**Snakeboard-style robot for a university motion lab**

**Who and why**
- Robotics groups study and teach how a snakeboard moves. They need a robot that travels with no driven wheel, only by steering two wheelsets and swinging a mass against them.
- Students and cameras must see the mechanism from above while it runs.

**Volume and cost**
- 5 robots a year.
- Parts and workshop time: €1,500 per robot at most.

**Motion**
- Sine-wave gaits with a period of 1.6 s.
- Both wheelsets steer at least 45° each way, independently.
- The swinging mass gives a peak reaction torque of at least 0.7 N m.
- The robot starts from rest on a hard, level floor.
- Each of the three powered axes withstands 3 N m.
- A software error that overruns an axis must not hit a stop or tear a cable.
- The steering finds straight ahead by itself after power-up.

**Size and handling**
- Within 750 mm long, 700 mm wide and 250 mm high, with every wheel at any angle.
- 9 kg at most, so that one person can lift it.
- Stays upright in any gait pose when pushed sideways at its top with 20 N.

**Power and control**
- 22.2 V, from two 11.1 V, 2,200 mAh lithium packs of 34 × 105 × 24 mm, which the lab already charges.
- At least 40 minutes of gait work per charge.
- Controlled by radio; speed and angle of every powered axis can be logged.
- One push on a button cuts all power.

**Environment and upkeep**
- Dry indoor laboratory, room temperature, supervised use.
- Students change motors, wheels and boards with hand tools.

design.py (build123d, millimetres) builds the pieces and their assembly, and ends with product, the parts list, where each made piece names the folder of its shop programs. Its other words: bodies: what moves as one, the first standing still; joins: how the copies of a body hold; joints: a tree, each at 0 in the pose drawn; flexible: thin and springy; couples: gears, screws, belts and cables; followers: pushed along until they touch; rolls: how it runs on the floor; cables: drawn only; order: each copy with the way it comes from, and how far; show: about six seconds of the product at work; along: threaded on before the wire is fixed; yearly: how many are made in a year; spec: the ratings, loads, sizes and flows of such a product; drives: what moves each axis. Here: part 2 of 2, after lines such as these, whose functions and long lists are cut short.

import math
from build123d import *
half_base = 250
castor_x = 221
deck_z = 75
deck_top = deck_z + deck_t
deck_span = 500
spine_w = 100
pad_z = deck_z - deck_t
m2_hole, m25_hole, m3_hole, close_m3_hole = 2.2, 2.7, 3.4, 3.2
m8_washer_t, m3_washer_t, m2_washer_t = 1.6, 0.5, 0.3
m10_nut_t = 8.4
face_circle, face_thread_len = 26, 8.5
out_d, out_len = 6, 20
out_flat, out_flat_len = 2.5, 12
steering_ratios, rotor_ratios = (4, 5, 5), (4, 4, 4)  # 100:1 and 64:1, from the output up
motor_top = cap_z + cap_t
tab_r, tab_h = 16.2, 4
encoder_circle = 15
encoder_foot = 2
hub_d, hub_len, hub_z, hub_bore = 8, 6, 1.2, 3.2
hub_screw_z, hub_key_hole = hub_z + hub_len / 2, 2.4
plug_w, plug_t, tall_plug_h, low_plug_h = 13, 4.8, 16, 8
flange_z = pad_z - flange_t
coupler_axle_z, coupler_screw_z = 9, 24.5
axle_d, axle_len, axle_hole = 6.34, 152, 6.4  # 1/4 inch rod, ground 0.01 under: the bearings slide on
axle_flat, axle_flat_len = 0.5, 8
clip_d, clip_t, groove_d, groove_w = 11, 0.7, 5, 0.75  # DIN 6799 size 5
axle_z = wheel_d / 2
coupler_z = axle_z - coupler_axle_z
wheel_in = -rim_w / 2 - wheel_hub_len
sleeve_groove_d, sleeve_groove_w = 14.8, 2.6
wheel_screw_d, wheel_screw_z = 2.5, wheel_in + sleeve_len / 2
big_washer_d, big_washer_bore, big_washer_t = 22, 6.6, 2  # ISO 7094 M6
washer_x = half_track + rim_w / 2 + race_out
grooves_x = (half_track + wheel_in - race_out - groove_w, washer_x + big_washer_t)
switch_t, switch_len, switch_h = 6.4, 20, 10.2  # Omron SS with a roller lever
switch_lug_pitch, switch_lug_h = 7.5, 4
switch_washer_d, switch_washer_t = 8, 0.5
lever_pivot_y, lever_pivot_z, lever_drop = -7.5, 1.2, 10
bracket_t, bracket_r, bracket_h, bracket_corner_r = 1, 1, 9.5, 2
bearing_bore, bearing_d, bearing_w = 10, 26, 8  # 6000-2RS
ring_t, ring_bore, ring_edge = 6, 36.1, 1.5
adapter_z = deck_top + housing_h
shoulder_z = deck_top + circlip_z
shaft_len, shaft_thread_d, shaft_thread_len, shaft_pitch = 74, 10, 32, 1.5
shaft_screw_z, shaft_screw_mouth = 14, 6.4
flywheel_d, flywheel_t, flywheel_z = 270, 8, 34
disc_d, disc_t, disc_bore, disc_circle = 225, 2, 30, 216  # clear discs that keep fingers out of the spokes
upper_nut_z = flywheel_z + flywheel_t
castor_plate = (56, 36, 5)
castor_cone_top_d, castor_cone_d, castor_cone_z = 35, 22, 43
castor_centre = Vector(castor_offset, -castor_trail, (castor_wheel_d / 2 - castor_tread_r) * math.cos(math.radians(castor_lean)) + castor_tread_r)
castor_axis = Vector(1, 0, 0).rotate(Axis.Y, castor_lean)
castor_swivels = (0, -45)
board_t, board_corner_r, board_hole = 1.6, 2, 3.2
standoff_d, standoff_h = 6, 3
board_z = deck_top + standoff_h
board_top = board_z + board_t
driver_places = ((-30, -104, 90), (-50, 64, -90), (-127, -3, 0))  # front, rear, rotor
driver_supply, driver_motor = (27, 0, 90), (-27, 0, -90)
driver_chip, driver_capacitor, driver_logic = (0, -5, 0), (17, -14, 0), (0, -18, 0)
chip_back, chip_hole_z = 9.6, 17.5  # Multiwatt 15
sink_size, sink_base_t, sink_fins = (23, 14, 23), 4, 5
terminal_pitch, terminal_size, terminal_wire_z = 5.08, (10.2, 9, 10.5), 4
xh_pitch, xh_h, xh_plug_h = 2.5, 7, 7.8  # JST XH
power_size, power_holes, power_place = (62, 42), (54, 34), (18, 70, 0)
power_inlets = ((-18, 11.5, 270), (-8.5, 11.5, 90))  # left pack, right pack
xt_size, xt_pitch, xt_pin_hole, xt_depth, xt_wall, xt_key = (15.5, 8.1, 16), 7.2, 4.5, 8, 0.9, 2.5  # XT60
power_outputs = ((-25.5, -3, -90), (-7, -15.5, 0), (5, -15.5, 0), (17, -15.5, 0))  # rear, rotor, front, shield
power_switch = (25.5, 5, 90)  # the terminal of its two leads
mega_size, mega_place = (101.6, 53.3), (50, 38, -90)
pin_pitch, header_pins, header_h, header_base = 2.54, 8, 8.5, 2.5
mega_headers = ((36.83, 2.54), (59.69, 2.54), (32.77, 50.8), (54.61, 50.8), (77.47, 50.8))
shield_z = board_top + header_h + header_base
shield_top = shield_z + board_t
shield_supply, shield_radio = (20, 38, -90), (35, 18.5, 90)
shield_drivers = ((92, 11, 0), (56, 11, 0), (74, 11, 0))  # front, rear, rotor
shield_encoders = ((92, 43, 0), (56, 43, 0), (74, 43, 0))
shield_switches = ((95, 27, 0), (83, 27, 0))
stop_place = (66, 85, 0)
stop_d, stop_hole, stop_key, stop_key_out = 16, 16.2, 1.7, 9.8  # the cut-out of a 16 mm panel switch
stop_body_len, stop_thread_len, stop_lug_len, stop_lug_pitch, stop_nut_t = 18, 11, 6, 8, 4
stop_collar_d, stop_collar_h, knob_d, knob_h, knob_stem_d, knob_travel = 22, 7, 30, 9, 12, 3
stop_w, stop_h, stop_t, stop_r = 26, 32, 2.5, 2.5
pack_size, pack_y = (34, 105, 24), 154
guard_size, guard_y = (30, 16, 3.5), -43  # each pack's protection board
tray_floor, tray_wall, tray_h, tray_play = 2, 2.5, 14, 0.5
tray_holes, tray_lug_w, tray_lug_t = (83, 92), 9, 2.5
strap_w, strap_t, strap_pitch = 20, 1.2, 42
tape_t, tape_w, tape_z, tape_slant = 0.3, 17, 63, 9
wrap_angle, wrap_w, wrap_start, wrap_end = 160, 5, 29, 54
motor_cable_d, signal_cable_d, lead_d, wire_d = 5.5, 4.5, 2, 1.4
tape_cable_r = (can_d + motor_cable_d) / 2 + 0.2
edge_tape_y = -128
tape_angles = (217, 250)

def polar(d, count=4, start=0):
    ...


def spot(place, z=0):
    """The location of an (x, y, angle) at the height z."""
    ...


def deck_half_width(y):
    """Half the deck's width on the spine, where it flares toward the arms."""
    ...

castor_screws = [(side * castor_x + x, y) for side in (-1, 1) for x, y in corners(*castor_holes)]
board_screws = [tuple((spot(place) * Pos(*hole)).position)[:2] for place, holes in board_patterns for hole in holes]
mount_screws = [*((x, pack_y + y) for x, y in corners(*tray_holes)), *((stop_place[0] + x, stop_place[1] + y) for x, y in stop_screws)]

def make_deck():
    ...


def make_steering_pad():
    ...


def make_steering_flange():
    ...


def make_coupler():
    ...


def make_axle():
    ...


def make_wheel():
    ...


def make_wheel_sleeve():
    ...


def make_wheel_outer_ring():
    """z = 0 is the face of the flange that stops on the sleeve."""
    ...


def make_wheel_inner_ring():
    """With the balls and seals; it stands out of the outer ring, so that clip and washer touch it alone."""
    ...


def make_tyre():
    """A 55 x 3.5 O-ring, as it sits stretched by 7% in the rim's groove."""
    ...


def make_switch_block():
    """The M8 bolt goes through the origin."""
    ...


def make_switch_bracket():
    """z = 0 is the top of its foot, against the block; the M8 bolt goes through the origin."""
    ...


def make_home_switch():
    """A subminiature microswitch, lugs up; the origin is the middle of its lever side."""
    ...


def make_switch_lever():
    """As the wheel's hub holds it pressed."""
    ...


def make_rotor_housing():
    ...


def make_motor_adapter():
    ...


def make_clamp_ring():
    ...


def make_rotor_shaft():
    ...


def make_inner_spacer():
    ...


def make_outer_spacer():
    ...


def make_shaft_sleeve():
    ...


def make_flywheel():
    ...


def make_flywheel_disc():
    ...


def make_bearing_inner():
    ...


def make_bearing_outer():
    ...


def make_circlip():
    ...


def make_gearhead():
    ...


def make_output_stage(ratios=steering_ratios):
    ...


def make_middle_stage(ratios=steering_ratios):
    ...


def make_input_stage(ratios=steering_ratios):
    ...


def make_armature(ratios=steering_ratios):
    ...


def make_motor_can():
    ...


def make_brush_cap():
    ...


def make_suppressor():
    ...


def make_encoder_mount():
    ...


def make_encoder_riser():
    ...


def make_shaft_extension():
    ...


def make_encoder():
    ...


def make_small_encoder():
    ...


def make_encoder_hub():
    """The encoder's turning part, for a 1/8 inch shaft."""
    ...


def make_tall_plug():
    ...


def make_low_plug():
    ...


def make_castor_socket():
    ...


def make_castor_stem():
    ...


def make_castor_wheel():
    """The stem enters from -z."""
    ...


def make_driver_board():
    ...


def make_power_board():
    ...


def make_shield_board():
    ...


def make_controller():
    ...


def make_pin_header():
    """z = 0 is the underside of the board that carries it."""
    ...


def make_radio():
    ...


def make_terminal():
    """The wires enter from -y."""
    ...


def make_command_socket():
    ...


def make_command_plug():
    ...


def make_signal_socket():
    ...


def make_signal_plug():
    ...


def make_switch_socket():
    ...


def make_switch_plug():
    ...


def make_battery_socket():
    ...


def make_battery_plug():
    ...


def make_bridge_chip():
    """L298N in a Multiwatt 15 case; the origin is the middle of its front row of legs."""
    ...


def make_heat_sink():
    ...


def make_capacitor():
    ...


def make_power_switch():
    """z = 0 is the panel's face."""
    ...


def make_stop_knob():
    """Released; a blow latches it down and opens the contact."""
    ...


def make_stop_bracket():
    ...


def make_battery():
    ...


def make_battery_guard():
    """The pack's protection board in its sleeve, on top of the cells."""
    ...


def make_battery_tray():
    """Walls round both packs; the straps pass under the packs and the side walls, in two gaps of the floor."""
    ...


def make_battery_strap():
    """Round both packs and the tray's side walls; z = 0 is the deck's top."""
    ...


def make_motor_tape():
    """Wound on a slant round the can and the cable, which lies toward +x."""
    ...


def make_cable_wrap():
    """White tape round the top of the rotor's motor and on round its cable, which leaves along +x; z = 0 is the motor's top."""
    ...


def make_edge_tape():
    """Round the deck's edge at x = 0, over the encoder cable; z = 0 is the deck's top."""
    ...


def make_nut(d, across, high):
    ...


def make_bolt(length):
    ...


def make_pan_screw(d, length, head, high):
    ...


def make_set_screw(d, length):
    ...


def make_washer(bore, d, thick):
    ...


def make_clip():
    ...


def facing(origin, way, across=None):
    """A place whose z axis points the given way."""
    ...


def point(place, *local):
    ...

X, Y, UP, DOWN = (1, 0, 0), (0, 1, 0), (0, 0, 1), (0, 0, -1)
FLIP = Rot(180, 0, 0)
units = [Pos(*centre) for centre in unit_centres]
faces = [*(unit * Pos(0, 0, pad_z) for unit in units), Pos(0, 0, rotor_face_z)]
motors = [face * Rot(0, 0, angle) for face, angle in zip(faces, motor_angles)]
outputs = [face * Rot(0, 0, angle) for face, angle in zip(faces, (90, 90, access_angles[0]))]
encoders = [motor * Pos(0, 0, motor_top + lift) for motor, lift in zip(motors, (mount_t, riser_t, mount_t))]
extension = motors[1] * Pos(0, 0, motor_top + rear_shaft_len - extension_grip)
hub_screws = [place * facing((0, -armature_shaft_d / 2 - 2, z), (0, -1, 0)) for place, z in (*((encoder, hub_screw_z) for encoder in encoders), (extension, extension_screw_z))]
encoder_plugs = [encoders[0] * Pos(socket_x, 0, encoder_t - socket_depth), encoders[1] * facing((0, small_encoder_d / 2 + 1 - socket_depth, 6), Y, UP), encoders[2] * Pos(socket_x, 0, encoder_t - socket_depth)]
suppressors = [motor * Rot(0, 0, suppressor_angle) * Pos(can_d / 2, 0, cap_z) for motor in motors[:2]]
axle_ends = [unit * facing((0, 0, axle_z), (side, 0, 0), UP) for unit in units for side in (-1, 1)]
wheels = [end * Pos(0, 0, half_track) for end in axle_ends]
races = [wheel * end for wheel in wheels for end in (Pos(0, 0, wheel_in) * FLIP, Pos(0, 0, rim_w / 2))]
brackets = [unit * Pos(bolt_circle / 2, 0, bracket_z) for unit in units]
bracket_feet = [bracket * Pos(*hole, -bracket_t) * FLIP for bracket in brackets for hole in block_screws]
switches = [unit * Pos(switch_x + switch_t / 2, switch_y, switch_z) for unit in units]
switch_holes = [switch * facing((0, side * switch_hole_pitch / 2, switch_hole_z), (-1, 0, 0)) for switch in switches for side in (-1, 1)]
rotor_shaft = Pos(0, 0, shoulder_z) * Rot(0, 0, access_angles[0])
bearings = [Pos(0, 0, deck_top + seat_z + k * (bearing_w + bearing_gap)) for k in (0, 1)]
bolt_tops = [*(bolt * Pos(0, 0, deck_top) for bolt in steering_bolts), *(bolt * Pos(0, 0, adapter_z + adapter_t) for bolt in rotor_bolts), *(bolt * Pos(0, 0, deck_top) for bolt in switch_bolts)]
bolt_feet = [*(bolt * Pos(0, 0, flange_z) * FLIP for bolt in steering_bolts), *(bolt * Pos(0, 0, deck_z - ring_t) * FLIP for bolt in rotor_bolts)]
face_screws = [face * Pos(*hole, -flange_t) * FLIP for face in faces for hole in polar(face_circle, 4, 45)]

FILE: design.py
castors = [spot((side * castor_x, 0, angle)) for side, angle in zip((-1, 1), castor_swivels)]
castor_feet = [Pos(*hole, deck_z - castor_plate[2]) * FLIP for hole in castor_screws]
board_feet = [Pos(*hole, deck_z) * FLIP for hole in board_screws]
mount_tops = [Pos(*hole, deck_top + t) for hole, t in zip(mount_screws, [tray_lug_t] * 4 + [stop_t] * 2)]
mount_feet = [Pos(*hole, deck_z) * FLIP for hole in mount_screws]
disc_tops = [Pos(*hole, flywheel_z + flywheel_t + disc_t) for hole in polar(disc_circle, 4, 45)]
disc_feet = [Pos(*hole, flywheel_z - disc_t) * FLIP for hole in polar(disc_circle, 4, 45)]
stop = spot(stop_place, deck_top + stop_h)
drivers = [spot(place, board_top) for place in driver_places]
power, shield = spot(power_place, board_top), spot(mega_place, shield_top)
chips = [driver * spot(driver_chip) for driver in drivers]
motor_terminals = [driver * spot(driver_motor) for driver in drivers]
supply_terminals = [*(driver * spot(driver_supply) for driver in drivers), shield * spot(shield_supply)]
power_terminals = [power * spot(place) for place in (*power_outputs, power_switch)]
battery_sockets = [power * spot(place) for place in power_inlets]
driver_sockets = [driver * spot(driver_logic) for driver in drivers]
command_sockets = [shield * spot(place) for place in shield_drivers]
encoder_sockets = [shield * spot(place) for place in shield_encoders]
switch_sockets = [shield * spot(place) for place in shield_switches]
packs = [Pos(side * pack_size[0] / 2, pack_y, deck_top + tray_floor) for side in (-1, 1)]
tapes = [face * Rot(0, 0, angle) * Pos(0, 0, tape_z) for face, angle in zip(faces, tape_angles)]
wrap = faces[2] * Rot(0, 0, wrap_angle) * Pos(0, 0, motor_top)
tape_chord = [Vector(deck_half_width(y), y, deck_top) for y in (edge_tape_y - tape_w / 2, edge_tape_y + tape_w / 2)]
edge_tape = facing((tape_chord[0] + tape_chord[1]) / 2, UP, (tape_chord[1] - tape_chord[0]).cross(Vector(UP)))

if __name__ == "__main__":
    pad, flange, coupler, axle = make_steering_pad(), make_steering_flange(), make_coupler(), make_axle()
    wheel, tyre, sleeve, clip = make_wheel(), make_tyre(), make_wheel_sleeve(), make_clip()
    outer_race, inner_race = make_wheel_outer_ring(), make_wheel_inner_ring()
    block, bracket, switch, lever = make_switch_block(), make_switch_bracket(), make_home_switch(), make_switch_lever()
    gearhead, can, cap, armature = make_gearhead(), make_motor_can(), make_brush_cap(), make_armature()
    output_stage, middle_stage, input_stage = make_output_stage(), make_middle_stage(), make_input_stage()
    mount, encoder, hub, low_plug, suppressor = make_encoder_mount(), make_encoder(), make_encoder_hub(), make_low_plug(), make_suppressor()
    inner_ring, outer_ring, disc = make_bearing_inner(), make_bearing_outer(), make_flywheel_disc()
    socket, stem, castor_wheel = make_castor_socket(), make_castor_stem(), make_castor_wheel()
    driver_board, chip, sink, capacitor, terminal = make_driver_board(), make_bridge_chip(), make_heat_sink(), make_capacitor(), make_terminal()
    signal_socket, signal_plug, switch_socket, switch_plug = make_signal_socket(), make_signal_plug(), make_switch_socket(), make_switch_plug()
    command_socket, command_plug, battery_socket, battery_plug = make_command_socket(), make_command_plug(), make_battery_socket(), make_battery_plug()
    header, battery, guard, strap, motor_tape = make_pin_header(), make_battery(), make_battery_guard(), make_battery_strap(), make_motor_tape()
    m8_40, m8_45, m8_70 = (make_bolt(length) for length in (40, 45, 70))
    m8_washer, m8_nut, m10_nut = make_washer(8.4, 16, m8_washer_t), make_nut(8, 13, 6.8), make_nut(10, 16, m10_nut_t)
    m3_10, m3_16, m3_20, m3_22 = (make_pan_screw(3, length, 5.6, 2.4) for length in (10, 16, 20, 22))
    m3_6, m3_washer, m3_nut = make_pan_screw(3, 6, 5.6, 2.4), make_washer(3.2, 7, m3_washer_t), make_nut(3, 5.5, 2.4)
    m25_10, m25_25 = (make_pan_screw(2.5, length, 5, 2.1) for length in (10, 25))
    m2_10, m2_washer, m2_nut = make_pan_screw(2, 10, 4, 1.6), make_washer(m2_hole, 5, m2_washer_t), make_nut(2, 4, 1.6)
    switch_washer = make_washer(m2_hole, switch_washer_d, switch_washer_t)
    m2_set, m25_set, m5_set, m6_set = make_set_screw(2, 2), make_set_screw(wheel_screw_d, 6), make_set_screw(5, 5), make_set_screw(6, 6)
    big_washer, standoff = make_washer(big_washer_bore, big_washer_d, big_washer_t), make_washer(board_hole, standoff_d, standoff_h)
    assembly = Compound(children=[
        Location((0, 0, deck_z)) * make_deck(),  # Deck-1
        *[unit * Pos(0, 0, pad_z) * pad for unit in units],  # Steering pad
        *[unit * Pos(0, 0, flange_z) * flange for unit in units],  # Steering flange
        *[unit * Pos(0, 0, coupler_z) * coupler for unit in units],  # Coupler
        *[unit * facing((0, out_flat + 5, coupler_z + coupler_screw_z), Y) * m5_set for unit in units],  # Shaft screw
        *[unit * facing((0, 0, axle_z), X, DOWN) * axle for unit in units],  # Axle
        *[unit * Pos(0, 0, axle_z - axle_d / 2 + axle_flat - 6) * FLIP * m6_set for unit in units],  # Axle screw
        *[place * wheel for place in wheels],  # Wheel
        *[place * tyre for place in wheels],  # Tyre
        *[place * Pos(0, 0, wheel_in) * sleeve for place in wheels],  # Wheel sleeve
        *[place * facing((sleeve_groove_d / 2 + 6, 0, wheel_screw_z), X) * m25_set for place in wheels],  # Wheel screw
        *[place * outer_race for place in races],  # Wheel outer ring
        *[place * inner_race for place in races],  # Wheel inner ring
        *[end * Pos(0, 0, washer_x) * big_washer for end in axle_ends],  # Wheel washer
        *[end * Pos(0, 0, x + (groove_w - clip_t) / 2) * clip for end in axle_ends for x in grooves_x],  # Axle clip
        *[place * block for place in brackets],  # Switch block
        *[place * bracket for place in brackets],  # Switch bracket
        *[place * Pos(0, 0, m3_washer_t) * m3_10 for place in bracket_feet],  # Bracket screw
        *[place * switch for place in switches],  # Home switch
        *[place * lever for place in switches],  # Switch lever
        *[hole * Pos(0, 0, switch_t / 2 + bracket_t + switch_washer_t) * m2_10 for hole in switch_holes],  # Switch screw
        *[hole * Pos(0, 0, switch_t / 2 + bracket_t) * switch_washer for hole in switch_holes],  # Switch washer
        *[hole * FLIP * Pos(0, 0, switch_t / 2) * m2_washer for hole in switch_holes],  # M2 washer
        *[hole * FLIP * Pos(0, 0, switch_t / 2 + m2_washer_t) * m2_nut for hole in switch_holes],  # M2 nut
        Location((0, 0, deck_top)) * make_rotor_housing(),  # Rotor housing-1
        Location((0, 0, adapter_z)) * make_motor_adapter(),  # Motor adapter-1
        Location((0, 0, deck_z - ring_t)) * make_clamp_ring(),  # Clamp ring-1
        *[place * outer_ring for place in bearings],  # Bearing outer ring
        *[place * inner_ring for place in bearings],  # Bearing inner ring
        bearings[0] * Pos(0, 0, bearing_w) * make_outer_spacer(),  # Outer spacer-1
        bearings[0] * Pos(0, 0, bearing_w) * make_inner_spacer(),  # Inner spacer-1
        Location((0, 0, shoulder_z)) * make_circlip(),  # Circlip-1
        rotor_shaft * make_rotor_shaft(),  # Rotor shaft-1
        *[rotor_shaft * facing(Vector(way) * (tip + 5) + (0, 0, shaft_screw_z), way) * m5_set for way, tip in ((X, out_flat), (Y, out_d / 2))],  # Shaft screw
        Location((0, 0, upper_nut_z + m10_nut_t)) * make_shaft_sleeve(),  # Shaft sleeve-1
        Location((0, 0, flywheel_z)) * make_flywheel(),  # Flywheel-1
        *[Pos(0, 0, z) * disc for z in (flywheel_z + flywheel_t, flywheel_z - disc_t)],  # Flywheel disc
        *[place * Pos(0, 0, m3_washer_t) * m3_16 for place in disc_tops],  # Disc screw
        *[Pos(0, 0, z) * m10_nut for z in (upper_nut_z, flywheel_z - m10_nut_t)],  # Locknut
        *[place * gearhead for place in motors[:2]],  # Gearhead
        *[place * output_stage for place in outputs[:2]],  # Output stage
        *[place * middle_stage for place in outputs[:2]],  # Middle stage
        *[place * input_stage for place in outputs[:2]],  # Input stage
        *[place * armature for place in motors[:2]],  # Armature
        *[place * can for place in motors[:2]],  # Motor can
        *[place * cap for place in motors[:2]],  # Brush cap
        motors[2] * gearhead,  # Rotor gearhead-1
        outputs[2] * make_output_stage(rotor_ratios),  # Rotor output stage-1
        outputs[2] * make_middle_stage(rotor_ratios),  # Rotor middle stage-1
        outputs[2] * make_input_stage(rotor_ratios),  # Rotor input stage-1
        motors[2] * make_armature(rotor_ratios),  # Rotor armature-1
        motors[2] * can,  # Rotor motor can-1
        motors[2] * cap,  # Rotor brush cap-1
        *[place * suppressor for place in suppressors],  # Suppressor
        *[place * Pos(0, 0, motor_top) * mount for place in motors[::2]],  # Encoder mount
        motors[1] * Pos(0, 0, motor_top) * make_encoder_riser(),  # Encoder riser-1
        extension * make_shaft_extension(),  # Shaft extension-1
        *[place * encoder for place in encoders[::2]],  # Encoder
        *[place * hub for place in encoders[::2]],  # Encoder hub
        encoders[1] * make_small_encoder(),  # Rear encoder-1
        encoders[1] * hub,  # Rear encoder hub-1
        *[place * m2_set for place in hub_screws],  # Hub screw
        *[place * Pos(*hole, encoder_foot) * m25_10 for place in encoders[::2] for hole in polar(encoder_circle, 2)],  # Encoder screw
        *[encoders[1] * Pos(*hole, encoder_foot) * m25_25 for hole in polar(encoder_circle, 2)],  # Riser screw
        encoder_plugs[0] * make_tall_plug(),  # Tall plug-1
        *[place * low_plug for place in encoder_plugs[1:]],  # Low plug
        *[place * Pos(0, 0, m8_washer_t) * m8_40 for place in bolt_tops[:6]],  # Steering bolt
        *[place * Pos(0, 0, m8_washer_t) * m8_70 for place in bolt_tops[6:10]],  # Rotor bolt
        *[place * Pos(0, 0, m8_washer_t) * m8_45 for place in bolt_tops[10:]],  # Switch bolt
        *[place * m8_washer for place in bolt_tops + bolt_feet],  # M8 washer
        *[place * Pos(0, 0, m8_washer_t) * m8_nut for place in bolt_feet],  # M8 nut
        *[place * Pos(0, 0, -bracket_t) * FLIP * m8_nut for place in brackets],  # M8 nut
        *[place * Pos(0, 0, m3_washer_t) * m3_10 for place in face_screws],  # Gearhead screw
        *[Pos(side * castor_x, 0, 0) * socket for side in (-1, 1)],  # Castor socket
        *[place * stem for place in castors],  # Castor stem
        *[place * facing(castor_centre, castor_axis, Y) * castor_wheel for place in castors],  # Castor wheel
        *[Pos(*hole, deck_top + m3_washer_t) * m3_22 for hole in castor_screws],  # Castor screw
        *[place * m3_washer for place in [*face_screws, *(Pos(*hole, deck_top) for hole in castor_screws), *castor_feet, *board_feet, *bracket_feet, *mount_tops, *mount_feet, *disc_tops, *disc_feet]],  # M3 washer
        *[place * Pos(0, 0, m3_washer_t) * m3_nut for place in castor_feet + board_feet + mount_feet + disc_feet],  # M3 nut
        *[Pos(*hole, deck_top) * standoff for hole in board_screws],  # Board spacer
        *[Pos(*hole, board_top) * m3_20 for hole in board_screws],  # Board screw
        *[place * Pos(0, 0, m3_washer_t) * m3_20 for place in mount_tops],  # Mount screw
        *[spot(place, board_z) * driver_board for place in driver_places],  # Driver board
        *[place * chip for place in chips],  # Bridge chip
        *[place * Pos(0, chip_back, 0) * sink for place in chips],  # Heat sink
        *[place * facing((0, chip_back - 1.6, chip_hole_z), (0, -1, 0)) * m3_6 for place in chips],  # Sink screw
        *[driver * spot(driver_capacitor) * capacitor for driver in drivers],  # Capacitor
        spot(power_place, board_z) * make_power_board(),  # Power board-1
        spot(stop_place, deck_top) * make_stop_bracket(),  # Stop bracket-1
        stop * make_power_switch(),  # Power switch-1
        stop * make_stop_knob(),  # Stop knob-1
        stop * Pos(0, 0, -stop_t - stop_nut_t) * make_nut(stop_d, 19, stop_nut_t),  # Stop nut-1
        spot(mega_place, board_z) * make_controller(),  # Controller-1
        spot(mega_place, shield_z) * make_shield_board(),  # Shield board-1
        *[spot(mega_place, shield_z) * Pos(*place) * header for place in mega_headers],  # Pin header
        shield * spot(shield_radio) * make_radio(),  # Radio-1
        *[place * terminal for place in motor_terminals + supply_terminals + power_terminals],  # Terminal
        *[place * command_socket for place in driver_sockets + command_sockets],  # Command socket
        *[place * command_plug for place in driver_sockets + command_sockets],  # Command plug
        *[place * signal_socket for place in encoder_sockets],  # Signal socket
        *[place * signal_plug for place in encoder_sockets],  # Signal plug
        *[place * switch_socket for place in switch_sockets],  # Switch socket
        *[place * switch_plug for place in switch_sockets],  # Switch plug
        *[place * battery_socket for place in battery_sockets],  # Battery socket
        *[place * battery_plug for place in battery_sockets],  # Battery plug
        *[place * battery for place in packs],  # Battery
        *[place * guard for place in packs],  # Battery guard
        Location((0, pack_y, deck_top)) * make_battery_tray(),  # Battery tray-1
        *[Pos(0, pack_y + side * strap_pitch / 2, deck_top) * strap for side in (-1, 1)],  # Battery strap
        *[place * motor_tape for place in tapes],  # Motor tape
        wrap * make_cable_wrap(),  # Cable wrap-1
        edge_tape * make_edge_tape(),  # Edge tape-1
    ])


# ---------------------------------------------------------------- wiring

def cable(d, finish, *points):
    """A smooth run through the points; all of the wiring lies on the deck's body."""
    path = [Vector(*p) for p in points]
    ways = [(path[min(k + 1, len(path) - 1)] - path[k]).normalized() + (path[k] - path[k - 1]).normalized() if 0 < k < len(path) - 1 else (path[1] - path[0] if k == 0 else path[k] - path[k - 1]) for k in range(len(path))]
    return {"d": d, "finish": finish, "through": [["frame", list(p), [round(v, 3) for v in way.normalized()]] for p, way in zip(path, ways)]}


def from_terminal(place, pole, out=6):
    """Out of one cage of a screw terminal: pole 0 is plus, pole 1 minus."""
    return [point(place, (pole - 0.5) * terminal_pitch, y, terminal_wire_z) for y in (0.5, -terminal_size[1] / 2 - out)]


def from_plug(place, top=2 + xh_plug_h, out=7):
    return [point(place, 0, 0, z) for z in (top, top + out)]


def motor_leads(k, end, colours=("red plastic", "white plastic")):
    """From the motor's two tabs round the can to the end of its cable."""
    inside = (motors[k].inverse() * Pos(*end)).position
    leads = []
    for tab, colour in zip((-90, 90), colours):
        turn = (math.degrees(math.atan2(inside.Y, inside.X)) - tab + 180) % 360 - 180
        round_can = [point(motors[k] * Rot(0, 0, tab + turn * share), r, 0, z) for share, r, z in ((0, tab_r + 0.9, motor_top + 2.5), (0.15, 22.5, motor_top + 1), (0.6, 21.5, (motor_top + inside.Z) / 2 + 1))]
        leads.append(cable(wire_d + 0.4, colour, *round_can, end))
    return leads


def motor_cable(k, *run):
    """A sheathed cable from the motor to its driver, with its two leads at both ends."""
    tails = [cable(wire_d + 0.4, colour, *from_terminal(motor_terminals[k], pole, 4), run[-1]) for pole, colour in enumerate(("red plastic", "white plastic"))]
    return [cable(motor_cable_d, "black rubber", *run), *motor_leads(k, run[0]), *tails]


def supply_cable(source, load, finish, *run):
    """A sheathed pair between two screw terminals."""
    tails = [cable(lead_d, colour, *from_terminal(place, pole, 3), end) for place, end in ((source, run[0]), (load, run[-1])) for pole, colour in enumerate(("red plastic", "black plastic"))]
    return [cable(signal_cable_d, finish, *run), *tails]


def switch_leads(k, *run):
    """From the outer lugs, the common and the normally closed one, to the controller; the contact opens at home."""
    leads = []
    for side, colour in ((-1, "green plastic"), (1, "white plastic")):
        lug = [point(switches[k], x, side * switch_lug_pitch + y, switch_h + z) for x, y, z in ((0, 0, switch_lug_h), (4, 6, 14))]
        leads.append(cable(wire_d, colour, *lug, *((x + side * 0.8, y, z + side * 0.6) for x, y, z in run), *from_plug(switch_sockets[k] * Pos(side * xh_pitch / 2, 0, 0))[::-1]))
    return [*leads, cable(2 * wire_d, "black rubber", lug[0], point(switches[k], 1.9, switch_lug_pitch + 3.3, switch_h + 10))]  # shrink sleeve on the white lead


def under_tape(k):
    return [point(tapes[k], tape_cable_r, 0, z) for z in (12, -4)]


def pack_leads(k):
    """From the cells' four taps and their thermistor to the pack's protection board, and from that to the plug."""
    front, top = -pack_size[1] / 2, pack_size[2] + guard_size[2]
    leads = [cable(0.8, "black plastic", *(point(packs[k], 0, guard_y + guard_size[1] / 2 + y, pack_size[2] + z) for y, z in ((0, 1.8), (1.8, 1.2), (3.2, 0))))]
    for x, colour in zip((-12, -4, 4, 12), ("red plastic", "blue plastic", "yellow plastic", "black plastic")):
        leads.append(cable(wire_d, colour, *(point(packs[k], x, front + y, z) for y, z in ((0, 16), (-1.5, 16), (-6, 21), (-1.5, top - 1.8), (guard_y - guard_size[1] / 2 - front, top - 1.8)))))
    for pole, colour in ((1, "red plastic"), (-1, "black plastic")):
        start = [point(packs[k], -8 * pole, guard_y - 3, top + z) for z in (0, 2)]
        end = from_plug(battery_sockets[k] * Pos(pole * xt_pitch / 2, 0, 0), xt_size[2] + xt_depth, 2)
        crown = (Vector(*start[1]) + Vector(*end[1])) / 2 + (0, 0, 12)
        leads.append(cable(2.6, colour, *start, [round(v, 2) for v in crown], *end[::-1]))
    return leads


def stop_lead(pole, via):
    """From the power board's terminal to a lug of the power switch."""
    return cable(lead_d, "red plastic", *from_terminal(power_terminals[4], pole, 3), via, point(stop, (0.5 - pole) * stop_lug_pitch, -0.25, 2 - stop_body_len - stop_lug_len))


def encoder_cores(plug, end):
    """The bare cores between an encoder's plug and its cable's sheath. The plug's ways are B, 5 V, A, index and ground; the index stays empty."""
    ways = {-2: "white plastic", -1: "red plastic", 0: "green plastic", 2: "black plastic"}
    return [cable(1.2, colour, *from_plug(plug * Pos(0, way * pin_pitch, 0), tall_plug_h, 2), point(plug, 6, way * 1.6, tall_plug_h + 5), end) for way, colour in ways.items()]


rotor_cable_top, rotor_cable_end = point(wrap, wrap_start - 3, 0, 0), (-172, 0, 94)
trunk_start, trunk_end = (-104, -14, 112), (62, -30, 133)
front_sheath = (24, -228, 168)

# Supply: two 11.1 V packs plug into the power board's J1 and J6 and give 22.2 V in series, 4.4 A at most, through a 5 A fuse and, from J7, the power switch, a stop button that cuts everything.
# Each pack's own board watches its three cells and its thermistor, and cuts the pack off at 3.0 V a cell, 10 A or 60 C.
# 22.2 V: power board J2, J3, J4 to the rear, rotor and front drivers (L298N, bridges in parallel, good for 4 A), each to its motor by a black cable.
# A motor draws 0.65 A at rated torque. Its driver chops the current at 1.4 A in a start, a reversal or a stall, and a resettable fuse (holds 0.65 A, opens at 1.3 A) ends a lasting one.
# The rotor's cable also holds the four cores of its encoder, and the trunk to the shield its commands too.
# 22.2 V, 0.2 A: power board J5 to the shield, which makes 9 V, 1 A for the controller's VIN pin, and 3.3 V for the radio. The controller makes 5 V for itself and the three encoders, and parts it from the USB cable.
# A diode at the shield's inlet keeps the controller's USB supply off the motors' rail.
# Commands out and measured current back: shield J6, J7, J8 to each driver's J3; the controller stops after a second at the limit, or when the radio is lost.
# Encoders, 48 pulses a motor turn: shield J9, J10, J11. Home switches: shield J12, J13. No brakes, no fans.
cables = [
    *motor_cable(0, *under_tape(0), (-23, -258, 110), (-32, -247, 100), (-39, -228, 93), (-42, -198, 90.2), (-38, -170, 91), (-32, -149, 94.5)),
    *motor_cable(1, *under_tape(1), (-12, 226, 111), (-29, 217, 104), (-43, 205, 102), (-49, 184, 99), (-50, 150, 94), (-50, 112, 96)),
    *motor_cable(2, rotor_cable_top, *(point(wrap, x, 0, 0) for x in (wrap_end - 6, wrap_end + 2)), (-88, 21, 199), (-121, 20, 182), (-149, 20, 163), (-170, 18, 142), (-181, 14, 120), (-181, 7, 102), rotor_cable_end),
    *supply_cable(power_terminals[2], supply_terminals[0], "dark grey plastic", (28, 40, 93), (40, 24, 90.5), (45.3, 0, 90), (39, -27, 90), (15, -46, 90), (-10, -51, 91), (-25, -60, 95)),
    *supply_cable(power_terminals[0], supply_terminals[1], "black rubber", (-21, 62, 97), (-23, 50, 100), (-29, 36, 102), (-38, 24, 101), (-48, 21, 98)),
    *supply_cable(power_terminals[1], supply_terminals[2], "dark grey plastic", (18, 41.5, 100), (35, 28, 99), (45.3, 0, 96), (38, -27, 96), (10, -43.5, 96), (-20, -42, 98), (-42, -43, 93), (-62, -36, 93), (-76, -18, 93), (-85, -7, 95)),
    *(cable(lead_d, colour, *from_terminal(power_terminals[3], pole, 3), (42 + 4 * pole, 39 + 3 * pole, 103), (60, 37 + 3 * pole, 108), (77 + 4 * pole, 35 + 3 * pole, 108 + 4 * pole), *from_terminal(supply_terminals[3], pole, 4)[::-1]) for pole, colour in enumerate(("red plastic", "black plastic"))),
    *pack_leads(0), *pack_leads(1), stop_lead(0, (64, 75, 96)), stop_lead(1, (57, 79, 96)),
    *encoder_cores(encoder_plugs[0], front_sheath),
    cable(signal_cable_d, "grey plastic", front_sheath, (31, -221, 155), (38, -207, 129), (46, -180, 104), (55, -156, 91), *(point(edge_tape, 2.6, y, -2.6) for y in (-9, 9)), (76, -108, 90), (82, -86, 107), (84, -70, 128), (89, -59, 135), *from_plug(encoder_sockets[0])[::-1]),
    cable(signal_cable_d, "grey plastic", *from_plug(encoder_plugs[1], low_plug_h), (33, 220, 175), (42, 195, 165), (46, 165, 149), (43, 120, 126), (38, 82, 117), (48, 50, 121), (78, 35, 130), (94, 16, 132), (94, -4, 131), *from_plug(encoder_sockets[1])[::-1]),
    cable(2.4, "white plastic", *from_plug(encoder_plugs[2], low_plug_h, 2), (-20, 13, 222), (-23, 10, 214), rotor_cable_top),
    cable(2.4, "white plastic", rotor_cable_end, (-163, -10, 104), (-150, -9, 112), (-134, -8, 113), (-121, -10, 116), trunk_start),
    cable(2.4, "white plastic", *from_plug(driver_sockets[2], out=5), (-119, -19, 113), trunk_start),
    cable(motor_cable_d, "black rubber", trunk_start, (-86, -28, 114), (-59, -42, 119), (-21, -48, 126), (24, -42, 133), trunk_end),
    cable(2.4, "black plastic", trunk_end, (66, -33, 129), *from_plug(command_sockets[2])[::-1]),
    cable(2.4, "black plastic", trunk_end, (78, -30, 134), (90, -34, 129), *from_plug(encoder_sockets[2])[::-1]),
    cable(2.8, "white plastic", *from_plug(driver_sockets[0]), (0, -96, 125), (22, -72, 135), (50, -58, 133), *from_plug(command_sockets[0])[::-1]),
    cable(2.8, "black plastic", *from_plug(driver_sockets[1]), (-57, 58, 123), (-15, 44, 128), (30, 30, 131), (54, -4, 131), *from_plug(command_sockets[1])[::-1]),
    *switch_leads(0, (56, -218, 92), (55, -175, 98), (60, -125, 100), (70, -82, 116), (75, -65, 126)),
    *switch_leads(1, (55, 246, 92), (50, 215, 99), (47, 150, 97), (45, 105, 104), (46, 68, 111), (60, 44, 116), (79, 22, 125), (75, -30, 127)),
]
for capacitor_place, motor in zip(suppressors, motors):
    cables.append(cable(0.6, "steel", point(capacitor_place, 1.7, 2.5, 4.2), point(capacitor_place, 1.2, 3.5, 6), point(motor, 0, -tab_r - 0.5, motor_top + 3)))
    round_cap = [point(motor * Rot(0, 0, angle), 19.6, 0, motor_top + 0.8) for angle in (-135, -165, 165, 135, 108)]
    cables.append(cable(1, "white plastic", point(capacitor_place, 1.7, -2.5, 4.2), *round_cap, point(motor, 0, tab_r + 0.7, motor_top + 2)))


# ---------------------------------------------------------------- the product

def copies(name, *numbers):
    return [f"{name}-{n}" for n in numbers]


def run_of(name, first, count):
    return copies(name, *range(first, first + count))


def put(names, way=UP, travel=40):
    return {"put": names, "from": [round(v, 4) for v in way], "travel": travel}


def way_of(place, *local):
    return tuple((place * Pos(*local)).position - place.position)


def made(folder, material, finish, **more):
    return {"folder": folder, "material": material, "finish": finish, **more}


def tapped(d, pitch, start, end, male=False):
    return {"male": male, "d": d, "pitch": pitch, "from": list(start), "to": list(end)}


ends = ("front", "rear")
axes = ("front steering", "rear steering", "rotor")
wheel_names = [f"{end} {side} wheel" for end in ends for side in ("left", "right")]
castor_names = ("left castor", "right castor")
stages = ("Output stage", "Middle stage", "Input stage", "Armature")
encoder_units = (["Encoder-1", "Encoder hub-1"], ["Rear encoder-1", "Rear encoder hub-1"], ["Encoder-2", "Encoder hub-2"])
GEARMOTOR = "32 mm planetary gearbox motor 24 V 18 W 100:1, 75 rpm, with rear shaft"
ROTOR_MOTOR = "32 mm planetary gearbox motor 24 V 18 W 64:1, 117 rpm, with rear shaft"
WHEEL_BEARING = "flanged ball bearing FRW188, 6.35 x 12.7 x 4.76, wide inner ring, non-contact seals"
STOP = "latching mushroom stop switch 16 mm, normally closed, 30 V DC 6 A"
PACK = "lithium polymer pack 3S 11.1 V 2200 mAh with protection board (10 A, balancing) and thermistor"
CASTOR = "swivel castor with a tilted 68 mm wheel"
SWITCH = "roller-lever microswitch 20 x 10 x 6.4, 125 V 5 A"
hub_thread = tapped(2, 0.4, (0, -hub_bore / 2, hub_screw_z), (0, -hub_d / 2, hub_screw_z))
STEEL, FREE_STEEL = "mild steel S235", "free-cutting steel 11SMnPb30"
motor_pieces = {
    "Gearhead": {"finish": "aluminium", "grams": 80, "threads": [tapped(3, 0.5, (*hole, 0), (*hole, face_thread_len)) for hole in polar(face_circle)]},
    "Output stage": {"finish": "blackened steel", "grams": 16},
    "Middle stage": {"finish": "steel", "grams": 12},
    "Input stage": {"finish": "steel", "grams": 8},
    "Armature": {"finish": "copper", "grams": 62},
    "Motor can": {"finish": "zinc steel", "grams": 85},
    "Brush cap": {"finish": "#e8e0c8 plastic", "grams": 10, "threads": [tapped(2.5, 0.45, (*hole, motor_top), (*hole, motor_top - 5.5)) for hole in polar(encoder_circle, 2)]},
}


def of_motor(k, piece):
    """The copy of a gearmotor's piece on the front, rear or rotor axis."""
    return f"{piece}-{k + 1}" if k < 2 else f"Rotor {piece.lower()}-1"


bodies = {"frame": ["Deck-1"]}
joints, couples, joins = [], [], []


def hinge(name, on, at, axis, parts, **more):
    bodies[name] = parts
    joints.append({"name": name, "type": "hinge", "on": on, "moves": name, "at": list(at), "axis": list(axis), **more})


# No axis has a stop and no cable crosses one: all three turn endlessly.
for k, end in enumerate(ends):
    n = k + 1
    hinge(axes[k], "frame", point(faces[k]), UP, [*(f"{name}-{n}" for name in ("Output stage", "Coupler", "Shaft screw", "Axle", "Axle screw")), *run_of("Wheel washer", 2 * k + 1, 2), *run_of("Axle clip", 4 * k + 1, 4), *run_of("Wheel inner ring", 4 * k + 1, 4)])
    hinge(f"{end} switch lever", "frame", point(switches[k], 0, lever_pivot_y, lever_pivot_z), X, [f"Switch lever-{n}"], range=[-lever_drop, 0])
hinge("rotor", "frame", point(faces[2]), UP, ["Rotor output stage-1", "Rotor shaft-1", "Flywheel-1", "Shaft sleeve-1", "Inner spacer-1", *copies("Shaft screw", 3, 4), *copies("Locknut", 1, 2), *copies("Flywheel disc", 1, 2), *run_of("Disc screw", 1, 4), *run_of("M3 washer", 65, 8), *run_of("M3 nut", 35, 4), *copies("Bearing inner ring", 1, 2)])
for k, name in enumerate(wheel_names):
    n = k + 1
    hinge(name, axes[k // 2], point(wheels[k]), X, [*(f"{piece}-{n}" for piece in ("Wheel", "Tyre", "Wheel sleeve", "Wheel screw")), *run_of("Wheel outer ring", 2 * k + 1, 2)])
    joins += [[ring, f"Wheel sleeve-{n}", "press"] for ring in run_of("Wheel outer ring", 2 * k + 1, 2)]
for k, name in enumerate(castor_names):
    hinge(f"{name} swivel", "frame", point(castors[k], 0, 0, castor_cone_z), UP, [f"Castor stem-{k + 1}"])
    hinge(f"{name} wheel", f"{name} swivel", point(castors[k], *castor_centre), way_of(castors[k], *castor_axis), [f"Castor wheel-{k + 1}"])
for k, (axis_name, ratios) in enumerate(zip(axes, (steering_ratios, steering_ratios, rotor_ratios))):
    driven = axis_name
    for below, piece, ratio in zip(stages, stages[1:], ratios):
        name = f"{axis_name} {piece.lower()}"
        hinge(name, "frame", point(faces[k]), UP, [of_motor(k, piece)])
        couples.append({"follows": name, "drive": driven, "ratio": ratio, "between": [of_motor(k, piece), of_motor(k, below)], "unit": True})
        driven = name
    bodies[driven] += [encoder_units[k][1], f"Hub screw-{k + 1}"]
bodies["rear steering armature"] += ["Shaft extension-1", "Hub screw-4"]
bodies["stop knob"] = ["Stop knob-1"]
joints.append({"name": "stop knob", "type": "slide", "on": "frame", "moves": "stop knob", "at": point(stop), "axis": list(UP), "range": [-knob_travel, 0], "holds_by": ["Stop knob-1", "Power switch-1"]})

board_parts = {
    **{f"Driver board-{n}": [f"Bridge chip-{n}", f"Capacitor-{n}", f"Command socket-{n}", *copies("Terminal", n, n + 3)] for n in (1, 2, 3)},
    "Shield board-1": ["Terminal-7", "Radio-1", *run_of("Command socket", 4, 3), *run_of("Signal socket", 1, 3), *run_of("Switch socket", 1, 2)],
    "Power board-1": [*run_of("Terminal", 8, 5), *run_of("Battery socket", 1, 2)],
}
joins += [
    *([part, board, "solder"] for board, parts in board_parts.items() for part in parts),
    *([name, other, how] for name in run_of("Pin header", 1, 5) for other, how in (("Shield board-1", "solder"), ("Controller-1", "press"))),
    *([f"{kind} plug-{n}", f"{kind} socket-{n}", "press"] for kind, count in (("Command", 6), ("Signal", 3), ("Switch", 2), ("Battery", 2)) for n in range(1, count + 1)),
    ["Tall plug-1", "Encoder-1", "press"], ["Low plug-1", "Rear encoder-1", "press"], ["Low plug-2", "Encoder-2", "press"],
    *([f"Bearing inner ring-{n}", "Rotor shaft-1", "press"] for n in (1, 2)),
    *([f"Suppressor-{n}", f"Motor can-{n}", "glue"] for n in (1, 2)),
    *([held, band, "tie"] for held in ("Battery-1", "Battery-2", "Battery tray-1") for band in copies("Battery strap", 1, 2)),  # the straps close by hook and loop
    *([f"Motor tape-{n}", f"Motor can-{n}", "glue"] for n in (1, 2)),  # the tapes are self-adhesive
    ["Edge tape-1", "Deck-1", "glue"], ["Cable wrap-1", "Rotor motor can-1", "glue"],
]


def gearmotor_steps(k, plate):
    return [{"put": [of_motor(k, piece) for piece in motor_pieces]}, put([plate], DOWN), put(run_of("M3 washer", 4 * k + 1, 4), DOWN), put(run_of("Gearhead screw", 4 * k + 1, 4), DOWN)]


def bolt_steps(first, bolts):
    return [put(run_of("M8 washer", first, len(bolts))), put(bolts, UP, 80)]


def nut_steps(first, count):
    return [put(run_of("M8 washer", first + len(bolt_tops), count), DOWN, 25), put(run_of("M8 nut", first, count), DOWN, 25)]

def steering_steps(k):
    n, pair = k + 1, 2 * k + 1
    return [
        {"group": f"steering drive {n}", "steps": [*gearmotor_steps(k, f"Steering flange-{n}"), put([f"Coupler-{n}"], DOWN), put([f"Shaft screw-{n}"], Y, 12), put([f"Steering pad-{n}"], UP, 110)]},
        put([f"@steering drive {n}"], DOWN, 110),
        *bolt_steps(3 * k + 1, run_of("Steering bolt", 3 * k + 1, 3)), *bolt_steps(10 + n, [f"Switch bolt-{n}"]), *nut_steps(3 * k + 1, 3),
        {"group": f"home switch {n}", "steps": [
            {"put": [f"Switch bracket-{n}"]}, put([f"Home switch-{n}", f"Switch lever-{n}"], X), put(run_of("Switch washer", pair, 2), (-1, 0, 0)), put(run_of("Switch screw", pair, 2), (-1, 0, 0)),
            put(run_of("M2 washer", pair, 2), X), put(run_of("M2 nut", pair, 2), X)]},
        put([f"Switch block-{n}"], DOWN, 25), put([f"@home switch {n}"], DOWN, 25), put(run_of("M3 washer", 48 + pair, 2), DOWN), put(run_of("Bracket screw", pair, 2), DOWN), put([f"M8 nut-{10 + n}"], DOWN, 25),
        put([f"Axle-{n}"], X, 160), put([f"Axle screw-{n}"], DOWN),
    ]


def wheel_steps(k):
    n, out = k + 1, way_of(wheels[k], 0, 0, 1)
    inboard, outboard = ([f"Wheel {ring} ring-{2 * k + end}" for ring in ("outer", "inner")] for end in (1, 2))
    return [
        {"group": f"wheel {n}", "steps": [{"put": [f"Wheel sleeve-{n}"]}, put(inboard, [-v for v in out]), put(outboard, out), put([f"Wheel-{n}"], out), put([f"Wheel screw-{n}"]), {"put": [f"Tyre-{n}"], "in_place": "opened"}]},
        put([f"Axle clip-{2 * k + 1}"], DOWN, 15), put([f"@wheel {n}"], out), put([f"Wheel washer-{n}"], out), put([f"Axle clip-{2 * k + 2}"], DOWN, 15),
    ]


def board_steps(board, *more):
    return [{"group": board, "steps": [{"put": [board]}, put(board_parts[board]), *more]}, put([f"@{board}"])]


# Set screws, gearhead screws, nuts and the flywheel's thread get medium thread locker, kept off the acrylic. M8 nuts take 3 N m, as acrylic cracks.
# The rotor shaft is pressed in with its two set screws already started, while a tube backs the lower inner ring. The screw for the flat stands in as a key, so the motor's shaft enters one way only.
# Both are tightened through the housing while the adapter still floats; the M8 nuts then fix the motor where the shaft has centred it.
# The two plain M10 nuts take 15 N m against a key in the shaft's end: the upper one clamps the bearings' inner rings, the lower one jams the flywheel against it.
# Each home switch is set in its slots on the bench, to click with its roller 8.5 below the top of the bracket's foot; what is left of its angle is measured once and stored. A tyre is stretched over its rim.
order = [
    {"put": ["Deck-1"]},
    *steering_steps(0), *steering_steps(1),
    {"group": "rotor shaft", "steps": [{"put": ["Rotor shaft-1"]}, put(["Shaft screw-3"], way_of(rotor_shaft, *X), 12), put(["Shaft screw-4"], way_of(rotor_shaft, *Y), 12)]},
    {"group": "rotor bearings", "steps": [
        {"put": ["Rotor housing-1"]}, put(["Bearing outer ring-1", "Bearing inner ring-1"], UP, 60), put(["Outer spacer-1"], UP, 60), put(["Inner spacer-1"], UP, 60), put(["Bearing outer ring-2", "Bearing inner ring-2"], UP, 60),
        put(["Circlip-1"]), put(["@rotor shaft"], UP, 110), put(["Shaft sleeve-1"], DOWN, 60), put(["Locknut-1"], DOWN)]},
    put(["@rotor bearings"], UP, 80),
    {"group": "rotor drive", "steps": gearmotor_steps(2, "Motor adapter-1")},
    put(["@rotor drive"]), put(["Clamp ring-1"], DOWN, 60), *bolt_steps(7, run_of("Rotor bolt", 1, 4)), *nut_steps(7, 4),
    put(["Shaft extension-1"]), put(["Hub screw-4"], way_of(hub_screws[3], *UP), 15), put(["Encoder mount-1", "Encoder riser-1", "Encoder mount-2"]), *(put(unit) for unit in encoder_units), put([*run_of("Encoder screw", 1, 4), *run_of("Riser screw", 1, 2)]),
    *(put([f"Hub screw-{k + 1}"], way_of(place, *UP), 15) for k, place in enumerate(hub_screws[:3])),
    *(put([f"Suppressor-{k + 1}"], way_of(place, *X), 10) for k, place in enumerate(suppressors)),
    put(run_of("Board spacer", 1, 20)),
    *(step for k, place in enumerate(chips) for step in board_steps(f"Driver board-{k + 1}", put([f"Heat sink-{k + 1}"]), put([f"Sink screw-{k + 1}"], way_of(place, 0, -1, 0), 12))),
    *board_steps("Power board-1"), put(["Controller-1"]),
    put(run_of("Board screw", 1, 20)), put(run_of("M3 washer", 29, 20), DOWN, 10), put(run_of("M3 nut", 9, 20), DOWN, 10),
    *board_steps("Shield board-1", put(run_of("Pin header", 1, 5), DOWN, 10)),
    {"group": "stop button", "steps": [{"put": ["Stop bracket-1"]}, put(["Power switch-1", "Stop knob-1"]), put(["Stop nut-1"], DOWN, 25)]},
    put(["@stop button"]), put(["Battery tray-1"]), put(run_of("M3 washer", 53, 6)), put(run_of("Mount screw", 1, 6)), put(run_of("M3 washer", 59, 6), DOWN, 10), put(run_of("M3 nut", 29, 6), DOWN, 10),
    {"group": "flywheel", "steps": [
        {"put": ["Flywheel-1"]}, put(["Flywheel disc-1"]), put(["Flywheel disc-2"], DOWN), put(run_of("M3 washer", 65, 4)), put(run_of("Disc screw", 1, 4)),
        put(run_of("M3 washer", 69, 4), DOWN), put(run_of("M3 nut", 35, 4), DOWN)]},
    put(["@flywheel"], DOWN), put(["Locknut-2"], DOWN),
    *(step for k in range(4) for step in wheel_steps(k)),
    *(put([f"Castor {piece}-{n}" for piece in ("socket", "stem", "wheel")], DOWN) for n in (1, 2)),
    put(run_of("M3 washer", 13, 8)), put(run_of("Castor screw", 1, 8)), put(run_of("M3 washer", 21, 8), DOWN, 9), put(run_of("M3 nut", 1, 8), DOWN, 9),
    *(put([f"Battery-{n}", f"Battery guard-{n}"]) for n in (1, 2)), {"put": copies("Battery strap", 1, 2), "in_place": "wound"},
    put([*run_of("Command plug", 1, 6), *run_of("Signal plug", 1, 3), *run_of("Switch plug", 1, 2), *run_of("Battery plug", 1, 2), "Tall plug-1", "Low plug-2"]), put(["Low plug-1"], way_of(encoder_plugs[1], *UP), 15),
    {"put": ["Motor tape-1", "Motor tape-2", "Cable wrap-1", "Edge tape-1"], "in_place": "wound"},
]

# The travelling gait: the axles swing against each other, and the flywheel swings at their frequency.
# The flywheel reaches 470 deg/s and 0.78 N m, for 0.9 A at the peak and 0.55 A rms. Its thrust, 1.3 N on average, gains on the drag of tyres (0.01) and castors (0.03), and each stroke is longer than the last.
gait_steer, gait_rotor = 52.5, 120
gait = ((1, 5), (-1, 35), (1, 85), (-1, 150), (1, 230), (-1, 330), (0, 385))  # swing, and mm from the start
show = [{"move": {"right castor swivel": -castor_swivels[1]}, "seconds": 0.4}]
for swing, travelled in gait:
    show.append({"move": {"front steering": swing * gait_steer, "rear steering": -swing * gait_steer, "rotor": swing * gait_rotor, "roll": travelled}, "seconds": 0.8})

product = {
    "name": "Snakeboard robot",
    "yearly": 5,
    "pieces": {
        "Deck": made("deck", "acrylic", "clear"),
        "Steering pad": made("steering_pad", "acrylic", "clear"),
        "Steering flange": made("steering_flange", STEEL, "blackened steel"),
        "Coupler": made("coupler", FREE_STEEL, "steel"),
        "Axle": made("axle", "tool steel O1", "steel"),
        "Wheel": made("wheel", "acetal (POM)", "white plastic"),
        "Wheel sleeve": made("wheel_sleeve", FREE_STEEL, "steel"),
        "Switch block": made("switch_block", "acetal (POM)", "black plastic"),
        "Switch bracket": made("switch_bracket", "stainless steel 304", "stainless steel"),
        "Rotor housing": made("rotor_housing", STEEL, "steel"),
        "Motor adapter": made("motor_adapter", STEEL, "steel"),
        "Clamp ring": made("clamp_ring", STEEL, "blackened steel"),
        "Rotor shaft": made("rotor_shaft", "steel C45", "blackened steel", threads=[tapped(shaft_thread_d, shaft_pitch, (0, 0, -shaft_len), (0, 0, shaft_thread_len - shaft_len), male=True)]),
        "Inner spacer": made("inner_spacer", FREE_STEEL, "steel"),
        "Outer spacer": made("outer_spacer", FREE_STEEL, "steel"),
        "Shaft sleeve": made("shaft_sleeve", FREE_STEEL, "blackened steel"),
        "Flywheel": made("flywheel", STEEL, "steel", threads=[tapped(shaft_thread_d, shaft_pitch, (0, 0, 0), (0, 0, flywheel_t))]),
        "Flywheel disc": made("flywheel_disc", "acrylic", "clear"),
        "Encoder mount": made("encoder_mount", "acetal (POM)", "white plastic"),
        "Encoder riser": made("encoder_riser", "acetal (POM)", "white plastic"),
        "Shaft extension": made("shaft_extension", "brass C360", "brass"),
        "Battery tray": made("battery_tray", "PA12", "black plastic"),
        "Stop bracket": made("stop_bracket", "aluminium 5052-H32", "aluminium"),
        "Driver board": made("driver_board", "FR4", "#a9b434 plastic"),
        "Shield board": made("shield_board", "FR4", "#a9b434 plastic"),
        "Power board": made("power_board", "FR4", "#a9b434 plastic"),
        **{piece: {"bought": GEARMOTOR, **words} for piece, words in motor_pieces.items()},
        **{f"Rotor {piece.lower()}": {"bought": ROTOR_MOTOR, **words} for piece, words in motor_pieces.items()},
        "Suppressor": {"bought": "film capacitor 100 nF 100 V", "finish": "#2f7fc8 plastic", "grams": 0.4},
        "Encoder": {"bought": "capacitive quadrature kit encoder 5 V, AMT103 size", "finish": "black plastic", "grams": 13},
        "Encoder hub": {"bought": "capacitive quadrature kit encoder 5 V, AMT103 size", "finish": "aluminium", "grams": 0.7, "threads": [hub_thread]},
        "Rear encoder": {"bought": "optical quadrature encoder 22 mm 5 V", "finish": "black plastic", "grams": 5},
        "Rear encoder hub": {"bought": "optical quadrature encoder 22 mm 5 V", "finish": "aluminium", "grams": 0.7, "threads": [hub_thread]},
        "Tall plug": {"bought": "5-way crimp plug 2.54, straight", "finish": "white plastic", "grams": 1},
        "Low plug": {"bought": "5-way plug 2.54, low", "finish": "white plastic", "grams": 0.6},
        "Home switch": {"bought": SWITCH, "finish": "#17785a plastic", "grams": 1.8},
        "Switch lever": {"bought": SWITCH, "finish": "brass", "grams": 0.6},
        "Castor socket": {"bought": CASTOR, "finish": "black plastic", "material": "PP", "grams": 20},
        "Castor stem": {"bought": CASTOR, "finish": "zinc steel", "material": STEEL, "grams": 52},
        "Castor wheel": {"bought": CASTOR, "finish": "black plastic", "material": "PP", "grams": 20},
        "Bearing outer ring": {"bought": "BEARING 6000"},
        "Bearing inner ring": {"bought": "BEARING 6000"},
        "Circlip": {"bought": "DIN 472 circlip 26 x 1.2", "finish": "blackened steel", "material": "spring steel", "grams": 1.6, "flexible": True},
        "Tyre": {"bought": "O-ring, bore 55, cord 3.5, NBR 70", "finish": "black rubber", "material": "rubber", "grams": 2.2},
        "Wheel outer ring": {"bought": WHEEL_BEARING, "finish": "steel", "material": "bearing steel 100Cr6", "grams": 1.3},
        "Wheel inner ring": {"bought": WHEEL_BEARING, "finish": "blackened steel", "material": "bearing steel 100Cr6", "grams": 1.4},
        "Wheel washer": {"bought": "ISO 7094 large washer 6.6 x 22 x 2", "finish": "zinc steel", "material": STEEL, "grams": 5.4},
        "Axle clip": {"bought": "DIN6799 5", "finish": "blackened steel"},
        "Steering bolt": {"bought": "ISO4017 M8x40", "finish": "blackened steel"},
        "Switch bolt": {"bought": "ISO4017 M8x45", "finish": "blackened steel"},
        "Rotor bolt": {"bought": "ISO4017 M8x70", "finish": "blackened steel"},
        "M8 washer": {"bought": "ISO7089 M8"},
        "M8 nut": {"bought": "ISO4032 M8"},
        "Locknut": {"bought": "ISO4032 M10", "finish": "blackened steel"},
        "Shaft screw": {"bought": "ISO4026 M5x5", "finish": "blackened steel"},
        "Axle screw": {"bought": "ISO4026 M6x6", "finish": "blackened steel"},
        "Wheel screw": {"bought": "ISO4026 M2.5x6", "finish": "blackened steel"},
        "Hub screw": {"bought": "ISO4026 M2x2", "finish": "blackened steel"},
        "Gearhead screw": {"bought": "ISO7045 M3x10"},
        "Castor screw": {"bought": "ISO7045 M3x22"},
        "Disc screw": {"bought": "ISO7045 M3x16"},
        "Board screw": {"bought": "ISO7045 M3x20"},
        "Mount screw": {"bought": "ISO7045 M3x20"},
        "Bracket screw": {"bought": "ISO7045 M3x10"},
        "Sink screw": {"bought": "ISO7045 M3x6"},
        "M3 washer": {"bought": "ISO7089 M3"},
        "M3 nut": {"bought": "ISO4032 M3"},
        "Switch screw": {"bought": "ISO7045 M2x10"},
        "Switch washer": {"bought": "large washer 2.2 x 8 x 0.5", "finish": "zinc steel", "material": STEEL, "grams": 0.2},
        "Encoder screw": {"bought": "ISO7045 M2.5x10"},
        "Riser screw": {"bought": "ISO7045 M2.5x25"},
        "M2 washer": {"bought": "ISO7089 M2"},
        "M2 nut": {"bought": "ISO4032 M2"},
        "Board spacer": {"bought": "nylon spacer 3.2 x 6 x 3", "finish": "white plastic", "material": "PA6", "grams": 0.1},
        "Bridge chip": {"bought": "L298N dual bridge 46 V 4 A, Multiwatt 15", "finish": "black plastic", "grams": 5},
        "Heat sink": {"bought": "heat sink 23 x 14 x 23 for Multiwatt", "finish": "aluminium", "material": "aluminium 6063-T6", "grams": 10, "threads": [tapped(3, 0.5, (0, 0, chip_hole_z), (0, sink_base_t, chip_hole_z))]},
        "Capacitor": {"bought": "electrolytic capacitor 470 uF 35 V", "finish": "black plastic", "grams": 2},
        "Terminal": {"bought": "screw terminal 2-way 5.08, 17 A", "finish": "#74c060 plastic", "grams": 2.5},
        "Command socket": {"bought": "JST XH socket, 5-way", "finish": "white plastic", "grams": 0.5},
        "Command plug": {"bought": "JST XH plug, 5-way", "finish": "white plastic", "grams": 0.5},
        "Signal socket": {"bought": "JST XH socket, 4-way", "finish": "white plastic", "grams": 0.4},
        "Signal plug": {"bought": "JST XH plug, 4-way", "finish": "white plastic", "grams": 0.4},
        "Switch socket": {"bought": "JST XH socket, 2-way", "finish": "white plastic", "grams": 0.2},
        "Switch plug": {"bought": "JST XH plug, 2-way", "finish": "white plastic", "grams": 0.2},
        "Battery socket": {"bought": "XT60 male connector for a board, 30 A", "finish": "#e0b020 plastic", "grams": 3.3},
        "Battery plug": {"bought": "XT60 female connector, on the pack's lead", "finish": "#e0b020 plastic", "grams": 3.3},
        "Pin header": {"bought": "pin header 8-way 2.54", "finish": "black plastic", "grams": 0.6},
        "Power switch": {"bought": STOP, "finish": "black plastic", "grams": 10, "threads": [tapped(stop_d, 1, (0, 0, -stop_thread_len), (0, 0, -1.5), male=True)]},
        "Stop knob": {"bought": STOP, "finish": "#c0281e plastic", "grams": 5},
        "Stop nut": {"bought": "panel nut M16 x 1, 19 across, 4 high", "finish": "zinc steel", "material": STEEL, "grams": 3.5, "threads": [tapped(stop_d, 1, (0, 0, 0), (0, 0, stop_nut_t))]},
        "Controller": {"bought": "Arduino Mega 2560 board 5 V", "finish": "#14343c plastic", "grams": 37},
        "Radio": {"bought": "XBee serial radio module 3.3 V on its sockets", "finish": "#1c4c9c plastic", "grams": 5},
        "Battery": {"bought": PACK, "finish": "dark grey plastic", "grams": 170},
        "Battery guard": {"bought": PACK, "finish": "#c88a1e plastic", "grams": 6},
        "Battery strap": {"bought": "hook-and-loop strap 20 mm", "finish": "black fabric", "material": "fabric", "grams": 3, "flexible": True},
        "Motor tape": {"bought": "insulating tape 17 mm", "finish": "#1440c0 plastic", "material": "PVC", "grams": 0.8, "flexible": True},
        "Cable wrap": {"bought": "insulating tape, white", "finish": "white plastic", "material": "PVC", "grams": 0.4, "flexible": True},
        "Edge tape": {"bought": "insulating tape 17 mm wide", "finish": "#1440c0 plastic", "material": "PVC", "grams": 0.4, "flexible": True},
    },
    "bodies": bodies,
    "joins": joins,
    "joints": joints,
    "couples": couples,
    "followers": [{"joint": f"{end} switch lever", "between": [f"Switch lever-{k + 1}", *copies("Wheel", 2 * k + 2, 2 * k + 1)], "toward": -1} for k, end in enumerate(ends)],
    # The motors (0.0306 N m/A, 0.1 A idle, gears 70%) make 6200 rpm on 22.2 V less the bridge's drop. Rated is at 0.65 A, peak at the drivers' limit of 1.4 A; the gearheads bear 3 N m
    "drives": [
        {"joint": name, "by": [of_motor(k, "Motor can"), of_motor(k, "Armature")], "rated": rated, "peak": peak, "speed": speed, "brake": False}
        for k, (name, (rated, peak, speed)) in enumerate(zip(axes, ((1.1, 2.8, 370), (1.1, 2.8, 370), (0.75, 1.8, 580))))],
    "rolls": {"along": list(Y), "wheels": [*([name, f"Tyre-{k + 1}"] for k, name in enumerate(wheel_names)), *([f"{name} wheel", f"Castor wheel-{k + 1}"] for k, name in enumerate(castor_names))]},
    "cables": cables,
    "order": order,
    "show": show,
    "spec": {"size": [deck_span, 2 * half_base + spine_w, None], "grams": 7000, "volts": 22.2, "loads": [{"joint": name, "newton_metres": 3} for name in axes]},
}
